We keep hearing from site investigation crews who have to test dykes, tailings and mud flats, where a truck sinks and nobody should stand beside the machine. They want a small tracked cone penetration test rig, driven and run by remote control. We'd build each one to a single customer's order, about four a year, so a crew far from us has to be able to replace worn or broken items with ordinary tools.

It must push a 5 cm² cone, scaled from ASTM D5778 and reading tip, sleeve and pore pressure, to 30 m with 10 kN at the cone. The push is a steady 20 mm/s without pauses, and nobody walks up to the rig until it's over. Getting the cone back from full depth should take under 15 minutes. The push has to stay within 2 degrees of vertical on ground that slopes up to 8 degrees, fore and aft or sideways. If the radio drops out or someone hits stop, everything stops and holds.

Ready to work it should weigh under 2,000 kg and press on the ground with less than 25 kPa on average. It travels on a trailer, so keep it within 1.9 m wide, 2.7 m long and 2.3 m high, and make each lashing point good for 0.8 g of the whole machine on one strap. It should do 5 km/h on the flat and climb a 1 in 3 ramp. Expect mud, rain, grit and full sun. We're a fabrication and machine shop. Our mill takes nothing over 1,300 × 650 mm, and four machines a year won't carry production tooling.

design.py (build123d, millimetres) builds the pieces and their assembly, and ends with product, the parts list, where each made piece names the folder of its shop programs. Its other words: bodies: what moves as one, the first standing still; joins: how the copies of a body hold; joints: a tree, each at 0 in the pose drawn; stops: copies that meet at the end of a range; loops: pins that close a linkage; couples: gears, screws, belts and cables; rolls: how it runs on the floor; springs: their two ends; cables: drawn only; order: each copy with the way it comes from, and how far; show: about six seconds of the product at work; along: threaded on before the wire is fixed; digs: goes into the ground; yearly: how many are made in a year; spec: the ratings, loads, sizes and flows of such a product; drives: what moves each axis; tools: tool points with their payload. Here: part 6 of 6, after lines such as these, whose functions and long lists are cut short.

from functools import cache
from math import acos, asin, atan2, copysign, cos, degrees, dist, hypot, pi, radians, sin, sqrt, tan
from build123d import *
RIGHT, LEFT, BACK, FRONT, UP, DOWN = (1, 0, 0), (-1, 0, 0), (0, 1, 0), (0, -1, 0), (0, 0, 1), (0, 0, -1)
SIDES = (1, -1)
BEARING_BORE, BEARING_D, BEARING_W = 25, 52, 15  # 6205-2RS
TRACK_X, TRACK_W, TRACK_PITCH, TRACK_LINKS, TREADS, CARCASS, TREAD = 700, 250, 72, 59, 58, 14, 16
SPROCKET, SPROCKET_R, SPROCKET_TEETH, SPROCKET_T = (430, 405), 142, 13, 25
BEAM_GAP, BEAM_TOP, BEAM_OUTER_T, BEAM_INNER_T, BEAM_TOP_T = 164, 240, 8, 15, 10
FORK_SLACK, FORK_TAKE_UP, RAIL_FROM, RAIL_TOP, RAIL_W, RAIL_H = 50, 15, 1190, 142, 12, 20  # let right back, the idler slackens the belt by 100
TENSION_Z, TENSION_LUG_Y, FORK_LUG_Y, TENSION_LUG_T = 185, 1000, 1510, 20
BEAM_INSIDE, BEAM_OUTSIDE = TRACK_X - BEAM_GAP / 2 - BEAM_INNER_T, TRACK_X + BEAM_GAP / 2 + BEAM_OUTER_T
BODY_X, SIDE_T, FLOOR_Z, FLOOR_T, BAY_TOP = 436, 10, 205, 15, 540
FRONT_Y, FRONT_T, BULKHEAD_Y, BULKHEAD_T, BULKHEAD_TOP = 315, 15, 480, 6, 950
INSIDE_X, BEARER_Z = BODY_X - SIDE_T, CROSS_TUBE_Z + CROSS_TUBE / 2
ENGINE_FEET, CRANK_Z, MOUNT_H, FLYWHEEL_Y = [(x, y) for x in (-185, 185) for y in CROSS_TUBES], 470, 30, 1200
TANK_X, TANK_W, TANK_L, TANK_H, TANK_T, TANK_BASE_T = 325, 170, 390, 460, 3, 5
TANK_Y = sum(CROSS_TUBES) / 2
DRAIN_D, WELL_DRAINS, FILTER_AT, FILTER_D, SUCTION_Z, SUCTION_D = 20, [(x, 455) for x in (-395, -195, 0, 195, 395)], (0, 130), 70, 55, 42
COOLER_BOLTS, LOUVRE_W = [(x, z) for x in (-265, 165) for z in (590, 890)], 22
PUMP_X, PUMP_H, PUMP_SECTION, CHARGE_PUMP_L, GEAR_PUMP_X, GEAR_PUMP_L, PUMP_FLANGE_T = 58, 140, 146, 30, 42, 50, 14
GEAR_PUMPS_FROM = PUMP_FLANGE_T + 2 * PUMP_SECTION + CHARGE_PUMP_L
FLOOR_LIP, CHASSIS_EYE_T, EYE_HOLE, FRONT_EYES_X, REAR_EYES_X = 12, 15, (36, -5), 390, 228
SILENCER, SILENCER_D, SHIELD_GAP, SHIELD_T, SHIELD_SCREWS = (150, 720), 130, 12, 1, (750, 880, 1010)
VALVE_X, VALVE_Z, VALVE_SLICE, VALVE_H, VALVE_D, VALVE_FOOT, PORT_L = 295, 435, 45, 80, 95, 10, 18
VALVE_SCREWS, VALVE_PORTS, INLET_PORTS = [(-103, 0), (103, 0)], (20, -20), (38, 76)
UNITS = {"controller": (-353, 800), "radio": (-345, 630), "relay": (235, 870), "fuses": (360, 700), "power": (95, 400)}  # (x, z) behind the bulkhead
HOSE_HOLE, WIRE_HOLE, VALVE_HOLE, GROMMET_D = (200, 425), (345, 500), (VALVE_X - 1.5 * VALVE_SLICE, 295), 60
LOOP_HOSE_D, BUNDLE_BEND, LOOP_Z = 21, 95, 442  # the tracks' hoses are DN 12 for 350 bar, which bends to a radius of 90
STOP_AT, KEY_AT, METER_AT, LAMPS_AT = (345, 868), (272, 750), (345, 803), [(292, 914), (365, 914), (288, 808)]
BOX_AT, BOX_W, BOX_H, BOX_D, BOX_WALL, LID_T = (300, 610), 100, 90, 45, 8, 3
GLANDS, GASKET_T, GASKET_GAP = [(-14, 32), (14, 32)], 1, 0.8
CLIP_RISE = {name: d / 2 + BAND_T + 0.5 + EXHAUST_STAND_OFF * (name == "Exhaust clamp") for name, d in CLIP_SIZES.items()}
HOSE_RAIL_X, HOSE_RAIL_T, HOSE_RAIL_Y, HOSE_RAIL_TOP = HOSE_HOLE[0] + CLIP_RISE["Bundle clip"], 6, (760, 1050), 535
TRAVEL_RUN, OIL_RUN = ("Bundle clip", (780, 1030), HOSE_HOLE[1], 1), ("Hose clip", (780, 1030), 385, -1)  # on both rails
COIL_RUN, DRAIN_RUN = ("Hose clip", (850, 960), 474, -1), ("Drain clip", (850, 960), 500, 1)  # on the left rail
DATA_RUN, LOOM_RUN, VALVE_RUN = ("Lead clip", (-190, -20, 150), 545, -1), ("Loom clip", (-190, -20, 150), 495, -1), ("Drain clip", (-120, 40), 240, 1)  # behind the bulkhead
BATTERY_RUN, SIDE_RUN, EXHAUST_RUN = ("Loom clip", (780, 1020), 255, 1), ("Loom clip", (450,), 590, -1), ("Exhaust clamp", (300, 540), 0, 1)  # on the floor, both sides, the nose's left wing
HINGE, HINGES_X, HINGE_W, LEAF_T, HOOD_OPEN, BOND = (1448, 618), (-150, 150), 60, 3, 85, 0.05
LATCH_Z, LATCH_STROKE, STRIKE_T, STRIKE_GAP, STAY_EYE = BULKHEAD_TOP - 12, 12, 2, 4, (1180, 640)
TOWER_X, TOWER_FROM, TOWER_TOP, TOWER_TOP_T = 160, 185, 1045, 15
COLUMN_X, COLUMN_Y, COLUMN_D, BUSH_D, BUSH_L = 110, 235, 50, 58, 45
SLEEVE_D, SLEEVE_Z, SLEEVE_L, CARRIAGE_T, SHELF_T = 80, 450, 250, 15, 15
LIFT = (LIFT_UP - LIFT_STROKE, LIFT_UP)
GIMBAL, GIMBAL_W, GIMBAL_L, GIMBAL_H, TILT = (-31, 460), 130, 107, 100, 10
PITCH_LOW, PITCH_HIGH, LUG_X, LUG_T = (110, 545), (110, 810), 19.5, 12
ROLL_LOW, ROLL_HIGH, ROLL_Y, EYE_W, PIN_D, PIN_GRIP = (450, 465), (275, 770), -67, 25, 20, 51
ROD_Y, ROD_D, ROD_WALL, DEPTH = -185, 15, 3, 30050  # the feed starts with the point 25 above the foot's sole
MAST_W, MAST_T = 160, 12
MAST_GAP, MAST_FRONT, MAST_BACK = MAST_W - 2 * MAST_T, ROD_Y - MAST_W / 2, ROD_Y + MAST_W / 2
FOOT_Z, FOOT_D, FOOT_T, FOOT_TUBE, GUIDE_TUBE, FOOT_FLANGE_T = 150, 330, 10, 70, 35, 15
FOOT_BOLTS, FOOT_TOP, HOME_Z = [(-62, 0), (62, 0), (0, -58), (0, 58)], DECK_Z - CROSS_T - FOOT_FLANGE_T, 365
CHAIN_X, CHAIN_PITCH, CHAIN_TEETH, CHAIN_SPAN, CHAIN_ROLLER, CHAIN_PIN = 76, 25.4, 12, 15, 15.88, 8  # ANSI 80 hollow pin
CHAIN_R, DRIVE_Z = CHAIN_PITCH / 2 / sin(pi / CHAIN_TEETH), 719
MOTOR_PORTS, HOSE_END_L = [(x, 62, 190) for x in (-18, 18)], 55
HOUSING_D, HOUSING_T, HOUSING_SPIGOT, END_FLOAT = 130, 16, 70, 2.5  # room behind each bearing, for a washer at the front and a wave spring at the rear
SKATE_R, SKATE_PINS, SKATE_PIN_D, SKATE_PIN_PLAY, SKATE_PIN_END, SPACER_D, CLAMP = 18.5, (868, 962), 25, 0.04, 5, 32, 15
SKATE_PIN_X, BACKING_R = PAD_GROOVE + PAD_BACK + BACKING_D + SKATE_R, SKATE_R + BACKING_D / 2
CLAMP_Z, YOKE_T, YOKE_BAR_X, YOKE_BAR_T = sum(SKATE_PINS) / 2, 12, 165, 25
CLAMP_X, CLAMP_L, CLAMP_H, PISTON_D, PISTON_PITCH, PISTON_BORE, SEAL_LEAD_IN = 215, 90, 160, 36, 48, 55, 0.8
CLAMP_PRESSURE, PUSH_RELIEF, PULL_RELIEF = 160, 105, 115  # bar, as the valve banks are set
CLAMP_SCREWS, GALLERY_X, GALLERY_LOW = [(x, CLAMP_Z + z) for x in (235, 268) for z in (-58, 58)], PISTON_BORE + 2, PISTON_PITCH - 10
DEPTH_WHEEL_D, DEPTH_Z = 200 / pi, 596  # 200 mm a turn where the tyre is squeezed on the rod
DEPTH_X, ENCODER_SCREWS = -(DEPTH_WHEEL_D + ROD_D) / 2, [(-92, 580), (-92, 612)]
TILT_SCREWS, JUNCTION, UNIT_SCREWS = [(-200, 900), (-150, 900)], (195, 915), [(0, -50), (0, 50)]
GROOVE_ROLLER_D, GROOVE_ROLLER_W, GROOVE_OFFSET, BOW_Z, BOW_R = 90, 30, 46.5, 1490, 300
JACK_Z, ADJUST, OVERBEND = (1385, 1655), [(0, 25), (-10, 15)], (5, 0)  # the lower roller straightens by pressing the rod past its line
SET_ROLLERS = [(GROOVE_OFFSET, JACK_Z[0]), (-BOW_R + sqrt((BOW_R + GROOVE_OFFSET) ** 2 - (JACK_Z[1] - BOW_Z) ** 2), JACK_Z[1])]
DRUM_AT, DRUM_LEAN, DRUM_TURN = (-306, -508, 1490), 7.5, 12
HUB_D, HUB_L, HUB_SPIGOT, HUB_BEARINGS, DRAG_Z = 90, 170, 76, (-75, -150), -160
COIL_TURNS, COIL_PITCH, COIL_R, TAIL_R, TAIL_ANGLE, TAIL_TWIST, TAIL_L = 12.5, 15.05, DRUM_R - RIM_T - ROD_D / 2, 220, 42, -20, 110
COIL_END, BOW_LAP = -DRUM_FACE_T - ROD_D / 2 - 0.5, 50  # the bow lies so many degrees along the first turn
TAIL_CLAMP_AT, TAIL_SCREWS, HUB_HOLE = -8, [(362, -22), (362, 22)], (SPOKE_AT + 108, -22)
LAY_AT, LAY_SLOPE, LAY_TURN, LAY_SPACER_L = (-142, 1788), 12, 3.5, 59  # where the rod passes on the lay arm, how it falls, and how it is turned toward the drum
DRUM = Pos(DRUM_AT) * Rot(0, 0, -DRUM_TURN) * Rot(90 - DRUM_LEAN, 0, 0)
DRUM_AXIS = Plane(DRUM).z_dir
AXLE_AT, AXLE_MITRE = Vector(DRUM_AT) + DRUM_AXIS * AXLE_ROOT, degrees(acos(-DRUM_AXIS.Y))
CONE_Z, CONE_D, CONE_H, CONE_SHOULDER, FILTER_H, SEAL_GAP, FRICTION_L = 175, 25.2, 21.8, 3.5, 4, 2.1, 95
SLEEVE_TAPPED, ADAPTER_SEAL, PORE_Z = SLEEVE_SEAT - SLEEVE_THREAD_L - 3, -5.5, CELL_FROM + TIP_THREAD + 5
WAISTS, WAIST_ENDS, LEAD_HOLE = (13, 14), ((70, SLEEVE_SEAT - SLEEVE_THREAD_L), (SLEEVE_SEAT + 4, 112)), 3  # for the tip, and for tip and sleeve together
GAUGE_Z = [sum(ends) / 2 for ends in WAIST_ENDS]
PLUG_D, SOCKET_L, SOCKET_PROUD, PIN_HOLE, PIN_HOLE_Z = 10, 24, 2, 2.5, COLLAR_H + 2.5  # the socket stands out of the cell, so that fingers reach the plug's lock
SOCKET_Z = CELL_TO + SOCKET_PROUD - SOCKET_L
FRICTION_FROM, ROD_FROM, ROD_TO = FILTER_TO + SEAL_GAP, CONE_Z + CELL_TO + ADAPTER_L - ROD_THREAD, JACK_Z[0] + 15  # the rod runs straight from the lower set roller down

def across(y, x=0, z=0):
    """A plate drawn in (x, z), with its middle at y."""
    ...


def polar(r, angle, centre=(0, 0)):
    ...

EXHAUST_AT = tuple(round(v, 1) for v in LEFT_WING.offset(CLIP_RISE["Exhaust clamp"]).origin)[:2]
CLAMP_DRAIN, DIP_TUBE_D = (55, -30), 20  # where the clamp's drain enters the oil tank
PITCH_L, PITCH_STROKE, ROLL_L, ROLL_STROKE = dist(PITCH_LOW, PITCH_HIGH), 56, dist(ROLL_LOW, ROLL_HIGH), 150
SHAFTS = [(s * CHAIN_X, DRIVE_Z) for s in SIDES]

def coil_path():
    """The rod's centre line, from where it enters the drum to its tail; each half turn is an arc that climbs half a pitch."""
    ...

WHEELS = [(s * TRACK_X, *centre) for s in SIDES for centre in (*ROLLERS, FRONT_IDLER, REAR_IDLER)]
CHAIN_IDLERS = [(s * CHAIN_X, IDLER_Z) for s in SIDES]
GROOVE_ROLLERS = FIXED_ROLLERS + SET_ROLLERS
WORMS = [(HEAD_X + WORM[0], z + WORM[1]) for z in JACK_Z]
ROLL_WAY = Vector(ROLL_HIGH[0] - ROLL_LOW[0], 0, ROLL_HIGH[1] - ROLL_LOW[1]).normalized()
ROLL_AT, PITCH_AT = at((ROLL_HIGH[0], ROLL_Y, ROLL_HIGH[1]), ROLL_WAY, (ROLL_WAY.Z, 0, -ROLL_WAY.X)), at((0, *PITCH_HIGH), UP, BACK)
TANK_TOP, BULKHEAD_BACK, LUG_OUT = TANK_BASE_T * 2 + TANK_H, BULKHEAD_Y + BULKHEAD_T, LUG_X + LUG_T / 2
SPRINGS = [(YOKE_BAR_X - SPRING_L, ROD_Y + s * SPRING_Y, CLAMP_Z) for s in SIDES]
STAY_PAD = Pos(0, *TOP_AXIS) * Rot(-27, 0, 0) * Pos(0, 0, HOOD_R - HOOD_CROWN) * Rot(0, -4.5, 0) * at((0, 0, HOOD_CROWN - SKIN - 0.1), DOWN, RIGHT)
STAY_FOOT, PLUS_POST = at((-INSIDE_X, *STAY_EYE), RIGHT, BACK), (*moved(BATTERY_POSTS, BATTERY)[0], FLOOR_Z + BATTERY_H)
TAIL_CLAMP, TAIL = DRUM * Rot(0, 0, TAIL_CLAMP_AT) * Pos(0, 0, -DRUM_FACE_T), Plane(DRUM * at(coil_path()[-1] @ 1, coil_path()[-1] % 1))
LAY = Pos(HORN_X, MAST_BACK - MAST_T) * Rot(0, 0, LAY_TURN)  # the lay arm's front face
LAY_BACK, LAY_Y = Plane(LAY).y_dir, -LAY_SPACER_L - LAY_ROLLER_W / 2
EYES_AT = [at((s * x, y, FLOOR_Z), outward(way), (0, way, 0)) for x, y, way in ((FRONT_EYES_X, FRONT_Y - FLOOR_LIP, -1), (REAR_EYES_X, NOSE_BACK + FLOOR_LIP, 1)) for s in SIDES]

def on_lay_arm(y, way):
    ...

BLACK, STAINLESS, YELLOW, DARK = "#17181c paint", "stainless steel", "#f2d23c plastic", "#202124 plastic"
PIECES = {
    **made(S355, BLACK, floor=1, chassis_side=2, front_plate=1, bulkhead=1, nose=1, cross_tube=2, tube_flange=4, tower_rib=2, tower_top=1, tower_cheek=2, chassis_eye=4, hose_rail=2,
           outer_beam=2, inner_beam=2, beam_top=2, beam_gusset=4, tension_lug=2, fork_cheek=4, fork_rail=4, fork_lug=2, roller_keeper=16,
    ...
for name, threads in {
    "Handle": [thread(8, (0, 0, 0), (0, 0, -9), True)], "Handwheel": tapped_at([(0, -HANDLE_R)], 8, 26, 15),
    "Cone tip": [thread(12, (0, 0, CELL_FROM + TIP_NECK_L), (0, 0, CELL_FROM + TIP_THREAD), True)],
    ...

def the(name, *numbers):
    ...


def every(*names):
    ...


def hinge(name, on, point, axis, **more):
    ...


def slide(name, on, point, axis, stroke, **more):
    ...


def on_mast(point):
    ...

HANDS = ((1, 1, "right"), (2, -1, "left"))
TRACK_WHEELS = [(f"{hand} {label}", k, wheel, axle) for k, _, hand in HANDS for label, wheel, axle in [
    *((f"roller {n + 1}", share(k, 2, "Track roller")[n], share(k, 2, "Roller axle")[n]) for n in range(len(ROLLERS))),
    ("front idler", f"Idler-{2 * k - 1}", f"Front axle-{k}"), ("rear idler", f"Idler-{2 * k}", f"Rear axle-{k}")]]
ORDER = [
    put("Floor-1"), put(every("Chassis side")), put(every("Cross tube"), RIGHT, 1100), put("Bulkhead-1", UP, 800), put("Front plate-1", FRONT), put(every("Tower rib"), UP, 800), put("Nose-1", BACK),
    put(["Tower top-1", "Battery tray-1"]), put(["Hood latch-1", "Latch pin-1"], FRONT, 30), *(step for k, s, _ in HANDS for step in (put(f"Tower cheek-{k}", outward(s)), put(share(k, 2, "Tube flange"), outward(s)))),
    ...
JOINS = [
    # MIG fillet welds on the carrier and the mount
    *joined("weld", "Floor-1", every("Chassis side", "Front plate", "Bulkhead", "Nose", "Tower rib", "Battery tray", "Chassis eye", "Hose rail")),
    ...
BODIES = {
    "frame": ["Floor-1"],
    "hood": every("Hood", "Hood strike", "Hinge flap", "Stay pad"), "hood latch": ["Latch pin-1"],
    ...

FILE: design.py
JOINTS = [
    *(hinge(f"{hand} track", "frame", (s * TRACK_X, *SPROCKET), RIGHT) for _, s, hand in HANDS),
    *(slide(f"{hand} fork", "frame", (s * TRACK_X, FORK_LUG_Y, TENSION_Z), FRONT, (0, FORK_SLACK), holds_by=[f"Adjuster ram-{k}", f"Track adjuster-{k}"]) for k, s, hand in HANDS),  # grease holds it against the belt
    *(hinge(name, name.replace("rear idler", "fork") if "rear" in name else "frame", place, RIGHT) for (name, *_), place in zip(TRACK_WHEELS, WHEELS)),
    slide("hood latch", "frame", (0, BULKHEAD_Y, LATCH_Z), FRONT, (0, LATCH_STROKE)),
    hinge("hood", "frame", (0, *HINGE), LEFT, range=[0, HOOD_OPEN], after={"hood latch": LATCH_STROKE}, holds_by="hand"),  # open, it leans past centre on its wire stay, just short of the hinges' stop
    slide("lift", "frame", (0, COLUMN_Y, SLEEVE_Z), UP, LIFT),
    hinge("mast pitch", "lift", (0, *GIMBAL), RIGHT, range=[-TILT, TILT]), hinge("mast roll", "mast pitch", (0, *GIMBAL), BACK, range=[-TILT, TILT]),
    hinge("pitch barrel", "lift", (0, *PITCH_HIGH), RIGHT), slide("pitch ram", "pitch barrel", (0, *PITCH_HIGH), DOWN, (-PITCH_STROKE / 2, PITCH_STROKE / 2)),
    hinge("roll barrel", "mast pitch", ROLL_AT.position, BACK), slide("roll ram", "roll barrel", ROLL_AT.position, -ROLL_WAY, (-ROLL_STROKE / 2, ROLL_STROKE / 2)),
    *(hinge(f"{hand} shaft", "mast roll", on_mast(SHAFTS[k - 1]), BACK) for k, _, hand in HANDS),  # the controller keeps them to the 99 turns from the home switch to full depth
    *(hinge(f"{hand} chain idler", "mast roll", on_mast(CHAIN_IDLERS[k - 1]), BACK) for k, _, hand in HANDS),
    slide("clamp", "mast roll", on_mast((SKATE_PIN_X, CLAMP_Z)), RIGHT, (0, CLAMP)),
    hinge("depth wheel", "mast roll", on_mast((DEPTH_X, DEPTH_Z)), BACK),
    *(slide(f"adjuster {k}", "mast roll", on_mast(SET_ROLLERS[k - 1]), RIGHT, ADJUST[k - 1], holds_by=[f"Jack spindle-{k}", f"Jack-{k}"]) for k in (1, 2)),  # the first goes 5 further and bends the rod
    *(hinge(f"handwheel {k}", "mast roll", on_mast(WORMS[k - 1]), BACK, range=[360 * end for end in ADJUST[k - 1]], holds_by=[f"Jack worm-{k}", f"Jack-{k}"]) for k in (1, 2)),
    *(hinge(f"groove roller {k}", "mast roll" if k < 4 else f"adjuster {k - 3}", on_mast(GROOVE_ROLLERS[k - 1]), BACK) for k in range(1, 6)),
    *(hinge(f"lay roller {k}", "mast roll", place.position, LAY_BACK) for k, place in enumerate(on_lay_arm(LAY_Y, BACK), 1)),
    hinge("drum", "mast roll", DRUM_AT, DRUM_AXIS),  # the rod turns it, 12 turns in all
    slide("feed", "mast roll", on_mast((0, CLAMP_Z)), DOWN, (0, DEPTH)),  # rod, bow and coil are one tube, which pays off the drum
]

FEED_RATIO, DRUM_RATIO = CHAIN_PITCH * CHAIN_TEETH / 360, degrees(1 / COIL_R)
COUPLES = [
    *({"follows": name, "drive": f"{HANDS[k - 1][2]} track", "between": [wheel, f"Sprocket-{k}"], "belt": f"Track-{k}"} for name, k, wheel, _ in TRACK_WHEELS),
    {"follows": "left shaft", "drive": "right shaft", "ratio": -1, "between": ["Gear-2", "Gear-1"]},
    *({"follows": f"{hand} chain idler", "drive": f"{hand} shaft", "between": [f"Idler sprocket-{k}", f"Drive sprocket-{k}"], "belt": f"Chain-{k}"} for k, _, hand in HANDS),
    {"follows": "feed", "drive": "right shaft", "ratio": -FEED_RATIO, "between": ["Rod-1", "Drive sprocket-1"], "belt": "Chain-1"},  # both chains grip the rod by their pads
    {"follows": "depth wheel", "drive": "feed", "between": ["Depth tyre-1", "Rod-1"], "friction": True},
    {"follows": "drum", "drive": "feed", "ratio": -DRUM_RATIO, "cable": True},  # pulled and pushed by the rod's bow
    *({"follows": f"adjuster {k}", "drive": f"handwheel {k}", "ratio": 1 / 360, "between": [f"Jack spindle-{k}", f"Jack worm-{k}"], "unit": True} for k in (1, 2)),
]

def lead(d, *way, bend=4, finish="black rubber"):
    """A hose or cable by its corners, bent to bend x d where there is room; a name among them is the body that carries what follows."""
    body, corners = "frame", []
    for item in way:
        if isinstance(item, str):
            body = item
        else:
            corners.append((body, Vector(item)))
    ways = [(b - a).normalized() for (_, a), (_, b) in zip(corners, corners[1:])]
    wants = [0] + [bend * d * tan(radians(u.get_angle(v)) / 2) for u, v in zip(ways, ways[1:])] + [0]
    rooms = [min(1, 0.98 * (b - a).length / (p + q + 0.001)) for (_, a), (_, b), p, q in zip(corners, corners[1:], wants, wants[1:])]
    through = [(*corners[0], ways[0])]
    for (body, p), u, v, want, before, after in zip(corners[1:], ways, ways[1:], wants[1:], rooms, rooms[1:]):
        back = want * min(before, after)
        through += [(body, p - u * back, u), (body, p + v * back, v)]
    return {"d": d, "finish": finish, "through": [[body, [round(c, 2) for c in p], [round(c, 4) for c in u]] for body, p, u in through + [(*corners[-1], ways[-1])]]}


def on_drum(r, angle, z):
    return Plane(DRUM).from_local_coords((*polar(r, angle), z))


def valve_port(s, section, row, z):
    """From the height z down, and back into a port of the right or left valve bank."""
    x, face, port = s * (VALVE_X + VALVE_SLICE * (section + 0.5)), FRONT_Y - VALVE_D - PORT_L, VALVE_Z + VALVE_PORTS[row]
    y = face - 48 - 30 * row
    return "frame", (x, y, z), (x, y, port), (x, face, port)


def valve_inlet(s, row):
    """From behind the bulkhead, through both grommets and up into a bank's pressure (0) or tank port."""
    x, y, z = s * VALVE_HOLE[0], FRONT_Y - INLET_PORTS[row], VALVE_HOLE[1] + 12 - 24 * row
    return (x, 540, z), (x, y, z), (x, y, VALVE_Z - VALVE_H / 2 - PORT_L)


def plug(name, depth, dx=0, dz=0, y=620):
    """The lead out of a unit's plug behind the bulkhead, as far as the harness lane."""
    x, z = UNITS[name]
    return (x + dx, BULKHEAD_BACK + depth + 12, z + dz), (x + dx, y, z + dz)


def on_rail(s, run, *ys):
    """Points on the line of a run's clips."""
    return [(s * (HOSE_RAIL_X - CLIP_RISE[run[0]]), y, run[2]) for y in ys]


def travel_way(s, inset, dz):
    """Through a rail's bundle clips and two grommets to a travel motor, so far inside and above the bundle's middle."""
    x, y, (front, rear) = HOSE_X - inset, SPROCKET[0] + 2 - inset, HOSE_RAIL_Y
    return [(s * x, rear + 30, HOSE_Z + dz), (s * x, front - 30, HOSE_Z + dz), (s * (x - 10), y, HOSE_Z + dz), (s * 380, y, SPROCKET[1] + dz), (s * TRAVEL_X, y, SPROCKET[1] + dz)]


def on_bulkhead(run, *xs, dz=0):
    return [(x, BULKHEAD_BACK + CLIP_RISE[run[0]], run[2] + dz) for x in xs]


def on_wall(s, dy, *zs, dx=0):
    return [(s * (INSIDE_X - CLIP_RISE[SIDE_RUN[0]] - dx), SIDE_RUN[2] + dy, z) for z in zs]


def on_floor(dx, *ys):
    return [(BATTERY_RUN[2] + dx, y, FLOOR_Z + CLIP_RISE[BATTERY_RUN[0]]) for y in ys]


def behind(point, depth, y=570, dx=0):
    """The lead out of a panel part."""
    return (point[0] + dx, BULKHEAD_Y + depth, point[1]), (point[0] + dx, y, point[1])


# The rod between the straightener and the coil bends as it runs, so it is drawn like a cable.
BOW = [["feed", (0, ROD_Y, ROD_TO), UP], *(["mast roll", on_mast(polar(BOW_R, a, (-BOW_R, BOW_Z))), (-sin(radians(a)), 0, cos(radians(a)))] for a in (1, 30, 45)),
       *(["mast roll", nip.origin, nip.x_dir] for nip in [Plane(LAY * across(LAY_Y, *LAY_AT) * Rot(0, 0, 180 + LAY_SLOPE))]),
       *(["mast roll", on_drum(r, a, z), on_drum(r + out, a + 1, z + rise) - on_drum(r, a, z)] for r, a, z, out, rise in ((378, 140, -214, 0.6, 0.7), (386, 160, -204, 0.25, 0.15), (COIL_R, 180, COIL_END - COIL_TURNS * COIL_PITCH, 0, 0))),
       *(["drum", turn @ 0, turn % 0] for turn in [DRUM * coil_path()[0]])]
MOTOR_PORT_Y, MOTOR_PORT_Z, DIP_Z, HOSE_X, HOSE_Z, WIRE_X, WIRE_Z = MAST_FRONT - HOUSING_T - MOTOR_PORTS[0][2], DRIVE_Z + MOTOR_PORTS[0][1] + HOSE_END_L, BEARER_Z + TANK_TOP + 28, *HOSE_HOLE, *WIRE_HOLE
INNER_PORT, OUTER_PORT, TRAVEL_X = *(CHAIN_X + x for x, _, _ in MOTOR_PORTS), BEAM_INSIDE + BEAM_INNER_T - 125
PLUG_Y, GLAND_Y, GLAND_Z = MAST_BACK + 48, BULKHEAD_Y - GLANDS[0][1], BOX_AT[1] - BOX_H / 2 + BOX_WALL
OIL_Z, FILTER_Y, COOLER_LOW = BEARER_Z + TANK_BASE_T + SUCTION_Z, TANK_Y + FILTER_AT[1] - 62, COOLER_BOLTS[0][1] - 25
LOOP_Y, GEAR_PUMP_Y = ({s: FLYWHEEL_Y + start + length * k for s, k in zip(SIDES, (0.5, 1.5))} for start, length in ((PUMP_FLANGE_T - 10, PUMP_SECTION - 10), (GEAR_PUMPS_FROM, GEAR_PUMP_L)))
RELAY_LANE = 585  # ahead of the belt guard
CLAMP_DRAIN_X, CLAMP_DRAIN_Y = TANK_X + CLAMP_DRAIN[0], TANK_Y + CLAMP_DRAIN[1]
SUPPLY_D = 12  # three cores of 4 mm2

HOSES = [
    # Oil: tank, a gear pump and a valve bank on each side, cooler, filter, tank. The gear pumps draw through the stack's common inlet.
    lead(42, (TANK_X, TANK_Y + TANK_L / 2 + 45, OIL_Z), (TANK_X, 1180, OIL_Z), (TANK_X - 10, 1335, 480), (PUMP_X, 1335, 510), bend=3),
    *(lead(12, (s * GEAR_PUMP_X, y, 445), (s * 90, y, 445), (s * 90, y - 90, 412), (s * 90, 1420, 412), (s * 135, 1240, 412), (s * 165, 1170, 392), *on_rail(s, OIL_RUN, 1075, 620), *valve_inlet(s, 0), bend=3) for s, y in GEAR_PUMP_Y.items()),
    *(lead(12, *valve_inlet(s, 1)[:0:-1], (s * VALVE_HOLE[0], 560, VALVE_HOLE[1] - 12), (s * 262, 590, 360), (s * 262, 545, 466), (s * 150, 535, 466), (s * 150, 535, COOLER_LOW), bend=3) for s in SIDES),
    lead(24, (150, 546, 885), (150, 680, 885), (TANK_X, 810, 885), (TANK_X, 900, DIP_Z + 4), (TANK_X, FILTER_Y, DIP_Z + 4)),
    # A closed loop for each track, with a brake line and a case drain, bundled on the rails; the pumps' case drains through the cooler
    *(lead(LOOP_HOSE_D, (s * PUMP_X, y + 2 * k, LOOP_Z + k), (s * 140, y + 2 * k, LOOP_Z + k), (s * HOSE_X, 1190, LOOP_Z + k), *travel_way(s, 0, k), bend=BUNDLE_BEND / LOOP_HOSE_D)
      for s, y in LOOP_Y.items() for k in (-LOOP_HOSE_D / 2, LOOP_HOSE_D / 2)),
    *(lead(d, (s * PUMP_X, 1236, 452 + 2 * k), (s * 135, 1236, 452 + 2 * k), (s * (HOSE_X - 17), 1175, LOOP_Z + k), *travel_way(s, 15, k), bend=BUNDLE_BEND / d) for s in SIDES for d, k in ((8, 5), (10, -5))),
    lead(16, (-PUMP_X, 1245, 515), (-180, 1245, 515), *on_rail(-1, DRAIN_RUN, 1120, 590), (-90, 532, 500), (-90, 532, COOLER_LOW), bend=3),
    # The feed motors, in series
    lead(14, "mast roll", (INNER_PORT, MOTOR_PORT_Y, MOTOR_PORT_Z), (INNER_PORT, MOTOR_PORT_Y, 1040), (-OUTER_PORT, MOTOR_PORT_Y, 1040), (-OUTER_PORT, MOTOR_PORT_Y, MOTOR_PORT_Z), bend=5),
    lead(14, "mast roll", (OUTER_PORT, MOTOR_PORT_Y, MOTOR_PORT_Z), (OUTER_PORT, MOTOR_PORT_Y, 1065), (-155, MOTOR_PORT_Y, 1065), (-155, MOTOR_PORT_Y, 620), (-250, -330, 620), (-260, -60, 620), (-400, -10, 900), *valve_port(-1, 1, 1, 900), bend=8),
    lead(14, "mast roll", (-INNER_PORT, MOTOR_PORT_Y, MOTOR_PORT_Z), (-INNER_PORT, MOTOR_PORT_Y + 20, 930), (-320, -330, 890), (-320, -70, 740), (-350, 10, 980), *valve_port(-1, 1, 0, 980), bend=5),
    # Clamp, lift, pitch and roll
    lead(8, "mast roll", (305, -280, 879), (305, -280, 765), (330, -98, 765), (330, -98, 1000), (335, 20, 1000), (420, 30, 600), (420, 110, 600), (400, 130, 780), *valve_port(1, 0, 0, 780), bend=11),
    *(lead(10, (-18, 276, z), (-55 - 18 * k, 276, z), (-55 - 18 * k, 276, 860 + 20 * k), (-240 - 20 * k, 276, 860 + 20 * k), *valve_port(-1, -1, k, 660 + 80 * k), bend=3) for k, z in enumerate((965, 995))),
    *(lead(10, "pitch barrel", (-14, 143, z), (-190, 90 - 30 * k, z), "lift", (-220, 70 - 30 * k, z + 170), *valve_port(-1, 0, k, z + 170), bend=8) for k, z in enumerate((728, 752))),
    *(lead(10, "roll barrel", p, p + Vector(0, 80, 0), (400 - 30 * k, 60, 930), *valve_port(1, -1, k, 930 - 40 * k), bend=8) for k, z in enumerate((-82, -58)) for p in [Plane(ROLL_AT).from_local_coords((29, 14, z))]),
    # The clamp's section drains straight to the tank, since its springs cannot beat the pressure ahead of cooler and filter
    lead(10, (CLAMP_DRAIN_X, CLAMP_DRAIN_Y, DIP_Z), (CLAMP_DRAIN_X, CLAMP_DRAIN_Y, 860), (CLAMP_DRAIN_X, 688, 860), (CLAMP_DRAIN_X, 688, 380),
         *((VALVE_HOLE[0] + 15, y, VALVE_HOLE[1]) for y in (520, 130)), *valve_port(1, 0, 1, VALVE_HOLE[1]), bend=3),
    # Fuel, coolant and exhaust
    *(lead(8, (-TANK_X, y, DIP_Z), (-TANK_X, y, 860), (-226, y, 860), (-226, y, 630), (-115, y, 630)) for y in (960, 1030)),
    lead(25, (90, 546, 590), (90, 650, 590)), lead(25, (-250, 546, 890), (-250, 670, 890), (-20, 740, 890), (-20, 740, 805), bend=3),
    # A lagged flexible pipe, which lets the engine rock; its tail is clamped in the nose's left corner, away from all hoses
    lead(38, (SILENCER[0], 1060, SILENCER[1]), (SILENCER[0], 1230, SILENCER[1]), (*EXHAUST_AT, 680), (*EXHAUST_AT, FLOOR_Z - FLOOR_T), bend=3, finish=STAINLESS),
]

WIRES = [
    lead(10, (240, 1265, 396), (240, 1265, 620), (160, 1110, 620), (160, 1110, 557.5), finish="red rubber"), lead(10, (90, 1256, 388), (90, FLYWHEEL_Y, 388)),
    lead(10, (240, 1225, 388), (240, 1185, 388), (260, 1185, 330), *on_floor(5, 1185, 640), (INSIDE_X - 13, 610, 225), *on_wall(1, 5, 300, 560), *plug("fuses", 50, -8, -5, 640)[::-1], bend=3, finish="red rubber"),
    lead(10, (99, 1265, 391), (205, 1265, 394), (205, 1205, 388), (248, 1205, 300), *on_floor(-5, 1205, 625), (INSIDE_X - 13, 585, 225), *on_wall(1, -5, 300, 580), *plug("fuses", 50, 3, -6, 605)[::-1], bend=3),
    lead(SUPPLY_D, *plug("fuses", 50, 8, 6, 635), *plug("relay", 50, 8, -6, 635)[::-1], bend=3), lead(5, *plug("fuses", 50, -8, 6), *behind(KEY_AT, 45, 620)[::-1]),
    lead(5, *behind(STOP_AT, 45, 620), *plug("relay", 50, 8, 6)[::-1]),
    lead(SUPPLY_D, *plug("relay", 50, -8), (200, 620, 945), (-300, 620, 945), *plug("controller", 45, 12, 6)[::-1], bend=3),
    lead(4, *plug("relay", 50, 0, 8), *behind(LAMPS_AT[0], 35, 620, -4)[::-1]), lead(4, *behind(LAMPS_AT[0], 35, dx=4), *behind(LAMPS_AT[1], 35)[::-1]),
    lead(4, *plug("fuses", 50, 0, 6), *behind(METER_AT, 45, 620, 10)[::-1]), lead(4, *plug("fuses", 50, -14), *behind(LAMPS_AT[2], 35, 620)[::-1]),
    lead(6, *plug("controller", 45, 0, -7), *plug("radio", 35, 0, 6)[::-1]),
    lead(5, *plug("radio", 35, 12, y=RELAY_LANE), (-280, RELAY_LANE, 945), (200, RELAY_LANE, 945), *plug("relay", 50, -15, 8, RELAY_LANE)[::-1]),  # the watchdog's contacts
    lead(5, *plug("radio", 35, -10, -4), (-WIRE_X - 10, 620, WIRE_Z + 10), (-WIRE_X - 10, 440, WIRE_Z + 10), (-200, 440, 600), (-200, 298, 925), (60, 298, 925), (60, 290, 990), (60, 290, TOWER_TOP)),
    lead(8, *plug("controller", 45, 12, -6), (-215, 675, 700), (-180, 720, 690), (-95, 720, 690)),
    lead(12, *plug("controller", 45, -12, 6), (-290, 630, 480), *on_rail(-1, COIL_RUN, 670, 1200), (-150, 1335, 490), (-PUMP_X, 1335, 490), bend=3),
    *(lead(10, *plug("controller", 45, 6 * s - 6, -6), *on_wall(-1, -5 * s, 560, 300 - 25 * s), *way, (x, 560, VALVE_HOLE[1]), (x, 160, VALVE_HOLE[1]), (x, 160, VALVE_Z), (x, FRONT_Y - VALVE_D, VALVE_Z), bend=3)
      for s, way in ((1, [*on_bulkhead(VALVE_RUN, -300, 90, dz=-3), (150, 570, 270)]), (-1, [(-300, 620, 305), (15 - VALVE_HOLE[0], 620, VALVE_HOLE[1])])) for x in [s * (VALVE_HOLE[0] - 15)]),
    lead(6, *plug("controller", 45, 5), (-300, 610, DATA_RUN[2]), *on_bulkhead(DATA_RUN, -270, 200), (280, 545, 535), (WIRE_X - 14, 545, WIRE_Z - 10), (WIRE_X - 14, GLAND_Y, WIRE_Z - 10), (BOX_AT[0] + 14, GLAND_Y, 520),
         (BOX_AT[0] + 14, GLAND_Y, GLAND_Z), bend=3),
    # The relay box: its supply, its coils, the fan, and the starter's solenoid with the glow plugs
    lead(10, *plug("fuses", 50, 14, y=670), (300, 650, 470), (160, 620, 460), *plug("power", 50, 12, 5, RELAY_LANE)[::-1], bend=3, finish="red rubber"),
    lead(6, *plug("controller", 45, 0, 7), *on_wall(-1, 0, 560, 290, dx=6.7), *on_bulkhead(VALVE_RUN, -295, 70, dz=5), (100, 560, 290), *plug("power", 50, -12, -6, RELAY_LANE)[::-1], bend=3),
    lead(8, *plug("power", 50, -12, 6, RELAY_LANE), (125, RELAY_LANE, 540), (150, 580, 740), (120, 580, 740), bend=3),
    lead(8, *plug("fuses", 50, -14, 8, 590), (200, 580, 755), (120, 580, 755), bend=3),  # the fan's return
    lead(8, *plug("power", 50, 12, -6, RELAY_LANE), (135, 640, 410), (135, 900, 440), (160, 900, 490), (160, 930, 490), bend=3),
    # The mast's loom, which hangs in a loop ahead of the front plate, and its sensors
    lead(20, *plug("controller", 45), (-330, 620, 520), *on_bulkhead(LOOM_RUN, -270, 195), (235, 590, 505), (WIRE_X + 2, 590, WIRE_Z + 9), (WIRE_X + 2, 400, WIRE_Z + 9), (WIRE_X + 30, 370, 740), (WIRE_X + 30, 250, 740), (WIRE_X, 240, 565),
         (JUNCTION[0] + 10, 225, 565), (JUNCTION[0], 170, 905), "mast roll", (JUNCTION[0], PLUG_Y, JUNCTION[1]), bend=3, finish="#6d7175 plastic"),
    lead(5, "mast roll", (TILT_SCREWS[0][0] + 25, MAST_BACK + 15, 920), (TILT_SCREWS[0][0] + 25, MAST_BACK + 15, 945), (150, MAST_BACK + 15, 945), (JUNCTION[0] - 23, MAST_BACK + 15, 935)),
    lead(5, "mast roll", (DEPTH_X, MAST_BACK - MAST_T, DEPTH_Z), (DEPTH_X, -65, DEPTH_Z), (-10, -65, 820), (120, MAST_BACK + 15, 915), (JUNCTION[0] - 23, MAST_BACK + 15, 915)),
    lead(5, "mast roll", (0, ROD_Y + 69, HOME_Z), (0, -85, HOME_Z), (-150, -65, HOME_Z), (-150, -65, 640), (-20, -72, 830), (120, MAST_BACK + 15, 895), (JUNCTION[0] - 23, MAST_BACK + 15, 895)),
    # The cone's three bridges to its socket
    lead(1.5, "feed", (-2, ROD_Y, CONE_Z + PORE_Z + 8), (-2, ROD_Y, CONE_Z + SOCKET_Z)),
    *(lead(1.5, "feed", (d / 2 + 0.8, ROD_Y, CONE_Z + z), (x, ROD_Y, CONE_Z + z), (x, ROD_Y, CONE_Z + SOCKET_Z), bend=3) for d, z, x in zip(WAISTS, GAUGE_Z, (0, 2))),
    # The cone's cable: from its plug up the rod's bore, out of its tail, through the slip ring, and apart from the loom to the converter
    lead(5, "feed", (0, ROD_Y, CONE_Z + SOCKET_Z + SOCKET_L + 24), (0, ROD_Y, ROD_TO)),
    lead(5, "drum", TAIL.origin + TAIL.z_dir * 125, TAIL.origin + TAIL.z_dir * 175, on_drum(200, HUB_HOLE[0], -40), on_drum(110, *HUB_HOLE), on_drum(3, *HUB_HOLE), bend=6),
    lead(5, "mast roll", on_drum(0, 0, HUB_BEARINGS[0] + BEARING_W - 4), AXLE_AT, AXLE_AT + Vector(0, 60, 0), (-170, -80, 1300), (-170, -80, 1060), (100, -70, 1020), (180, 120, 980), "frame", (185, 130, 620), (190, 280, 620), (200, 300, 800),
         (215, 370, 800), (215, 370, 505), (BOX_AT[0] - 14, GLAND_Y, 490), (BOX_AT[0] - 14, GLAND_Y, GLAND_Z), bend=6),
]

STAY = lead(3, Plane(STAY_FOOT).from_local_coords((0, 0, 19)), (-385, STAY_EYE[0], 482), (-330, STAY_EYE[0], 482), "hood", Plane(STAY_PAD).from_local_coords((0, 0, 19)), bend=8, finish=STAINLESS)

# Oil. The pumps draw 35 l/min at most through a flooded 32 mm bore, 0.7 m/s. Each gear pump gives 6 l/min to its bank, whose relief valve opens at 200 bar.
#   Compensated spools meter it at any load: feed 2 l/min for the test's 20 mm/s and 5 l/min at most, lift 2.3, pitch 0.4, roll 0.7, clamp 0.9.
#   The clamp's section reduces it to 160 bar and holds it by a check valve, so that the feed's port reliefs open before the vee pads slip, down or up. Let down by its own drain, the clamp opens by its springs.
#   The feed's port reliefs open at 105 bar down (11 kN at the rod) and 115 bar up, within the chains' 7.6 kN each. With the ballast the nose lifts at about 12 kN, so
#   the controller stops the feed at 10.5 kN by the bank's pressure sensor. Both forces are net of the 2.8 kN that chains, straightener and lay rollers take, which it tares with the cone in the air.
#   It also stops when the depth wheel lags the metered oil, as on a stuck or slipping rod, and when the mast tilts by half a degree.
#   The mount has 0.2 degrees of play in pitch and flexes less; the foot is pressed down with 7 kN, which takes up the play, before the mast is levelled.
#   Each track's loop carries 32 l/min at full speed, in DN 12 hoses. All that the pumps draw returns from the cooler in a DN 16 hose.
# Air. The fan draws 0.77 m3/s of outside air in at the nose and the pump cover, past battery, tanks, engine and electrics, where it warms by 6 K.
#   Only then is it pushed through the core, 40 kW at a rise of 45 K, and straight out by the bulkhead's slots, where the baffle keeps it off the controls.
# Supply. Battery 12 V 50 Ah, charged by the alternator of 90 A: one pair of leads to the starter and the engine block, one to the fuse box by a 125 A fuse on the terminal.
#   Rail A, 12 V 10 A, fuse box by the key switch: controller, radio, lamps, hour meter, converter board, the mast's loom.
#   Rail B, 12 V 30 A, by the safety relay, which the stop button and the radio's watchdog open: the controller's outputs, 17 A at most together.
#     One cable of 3 x 4 mm2, good for 32 A, takes rails A and B and their return from the fuse box by the safety relay to the controller.
#   Rail C, 5 V 0.1 A, from the converter board's regulator: the cone's three bridges, by the slip ring and the cone's plug.
#   Rail D, 12 V 80 A, fuse box to the relay box: starter solenoid 40 A, glow plugs 40 A, and the fan, 40 A, once the engine runs; its lead and its return are 10 mm2 each.
# Drives and inputs, 22 of the controller's 24 outputs. Pump's cable, 5: a forward and a reverse coil of 1.2 A for each track, and the valve that lifts their spring brakes by charge pressure.
#   Left bank's cable, 7 coils of 1.8 A: feed, pitch, lift and unloading; it also brings in the feed's pressure. Right bank's cable, 5: roll, clamp and unloading.
#   Engine's cable, 2: throttle and fuel stop. Relay box's cable, 3: the coils of the start, glow and fan relays. Without rail B the pumps centre, the brakes set, the oil is unloaded and the engine stops.
#   Depth encoder, home switch and tilt sensor: junction box, CAN in the loom. Cone: converter board, RS-485 to the controller.
CABLES = [{"d": ROD_D, "finish": STAINLESS, "through": [[body, list(p), list(Vector(u).normalized())] for body, p, u in BOW]}, *HOSES, *WIRES, STAY]

product = {
    "name": "Remote-controlled tracked cone penetration rig with coiled rod",
    "yearly": 4,
    "pieces": {name: piece for name, (_, piece) in PIECES.items()},
    "bodies": BODIES,
    "joins": JOINS,
    "joints": JOINTS,
    "stops": [{"joint": "lift", "at": end, "between": ["Lift ram-1", "Lift barrel-1"]} for end in LIFT]
    + [{"joint": "hood", "at": 0, "between": ["Hood strike-1", "Bulkhead-1"]}, {"joint": "hood", "at": HOOD_OPEN, "between": ["Hinge flap-1", "Hinge leaf-1"]}]
    + [{"joint": "hood latch", "at": end, "between": ["Latch pin-1", "Hood latch-1"]} for end in (0, LATCH_STROKE)]
    + [{"joint": "clamp", "at": CLAMP, "between": ["Piston-2", "Clamp block-1"]}, {"joint": "clamp", "at": 0, "between": ["Backing chain-1", "Pad-9"]}]
    + [{"joint": f"{hand} fork", "at": end, "between": pair} for k, _, hand in HANDS for end, pair in ((0, [f"Idler-{2 * k}", f"Track-{k}"]), (FORK_SLACK, [f"Adjuster ram-{k}", f"Track adjuster-{k}"]))]
    + [{"joint": f"adjuster {k}", "at": end, "between": [f"Slide pin-{k}", "Front head plate-1"]} for k in (1, 2) for end in ADJUST[k - 1] if end]
    + [{"joint": "adjuster 1", "at": 0, "between": ["Groove roller-4", "Rod-1"]}],
    "springs": [{"copy": spring, "from": ["mast roll", [x, y, z]], "to": ["clamp", [YOKE_BAR_X, y, z]]} for spring, (x, y, z) in zip(every("Clamp spring"), SPRINGS)],
    "loops": [{"between": ["pitch ram", "mast pitch"], "at": [0, *PITCH_LOW], "axis": list(RIGHT)}, {"between": ["roll ram", "mast roll"], "at": [ROLL_LOW[0], ROLL_Y, ROLL_LOW[1]], "axis": list(BACK)}],
    "couples": COUPLES,
    "drives": [
        *({"joint": f"{hand} track", "by": [f"Travel motor-{k}", f"Travel hub-{k}"], "rated": 1000, "peak": 1400, "speed": 640, "brake": True} for k, _, hand in HANDS),
        {"joint": "lift", "by": ["Lift barrel-1", "Lift ram-1"], "rated": 12000, "peak": 15000, "speed": 30, "brake": True},
        {"joint": "mast pitch", "by": ["Pitch barrel-1", "Pitch ram-1"], "rated": 2000, "peak": 2600, "speed": 2, "brake": True},
        {"joint": "mast roll", "by": ["Roll barrel-1", "Roll ram-1"], "rated": 3000, "peak": 3800, "speed": 2, "brake": True},
        *({"joint": f"{hand} shaft", "by": [f"Feed motor-{k}", f"Feed output-{k}"], "rated": 400, "peak": 480, "speed": 60, "brake": True} for k, _, hand in HANDS),  # the gear motors' own; the port reliefs open first
        {"joint": "clamp", "by": ["Clamp block-1", "Piston-2"], "rated": 46000, "peak": 48200, "speed": 5},  # the three pistons at the clamp's pressure, less the springs
    ],
    "tools": [{"on": "Cone tip-1", "at": [0, ROD_Y, CONE_Z], "payload_kg": 27}],  # 30 m of rod, hanging
    "digs": BODIES["feed"],
    "cables": CABLES,
    "order": ORDER,
    "rolls": {"along": list(FRONT), "wheels": [["right front idler", "Idler-1"], ["left front idler", "Idler-3"]], "driven_by": "right front idler"},
    "show": [{"move": {"right track": 180, "left track": 180}, "seconds": 1.5}, {"move": {"lift": -110, "mast pitch": 5, "mast roll": -6}, "seconds": 1}, {"move": {"mast pitch": 0, "mast roll": 0}, "seconds": 0.8},
             {"move": {"lift": -FOOT_Z}, "seconds": 0.5}, {"move": {"right shaft": -360}, "seconds": 2.5, "steady": True}],
    "spec": {"grams": 1875000, "volts": 12, "loads": [{"on": "Cone tip-1", "newtons": 10000, "way": list(UP), "at": [0, ROD_Y, CONE_Z]},
                                                      *({"on": eye, "newtons": 15200, "way": [0, way * 0.87, -0.5], "at": list((place * Pos(*EYE_HOLE)).position)}  # 0.8 g on one strap
                                                        for eye, place, way in zip(the("Chassis eye", 1, 3), EYES_AT[::2], (-1, 1)))],
             "flows": [{"of": "oil", "bar": CLAMP_PRESSURE, "in": [CLAMP_X + GALLERY_X, ROD_Y, CLAMP_Z + CLAMP_H / 2 - 14], "out": [CLAMP_X + CLAMP_L - 16, ROD_Y, CLAMP_Z], "bore": 5}]},
}
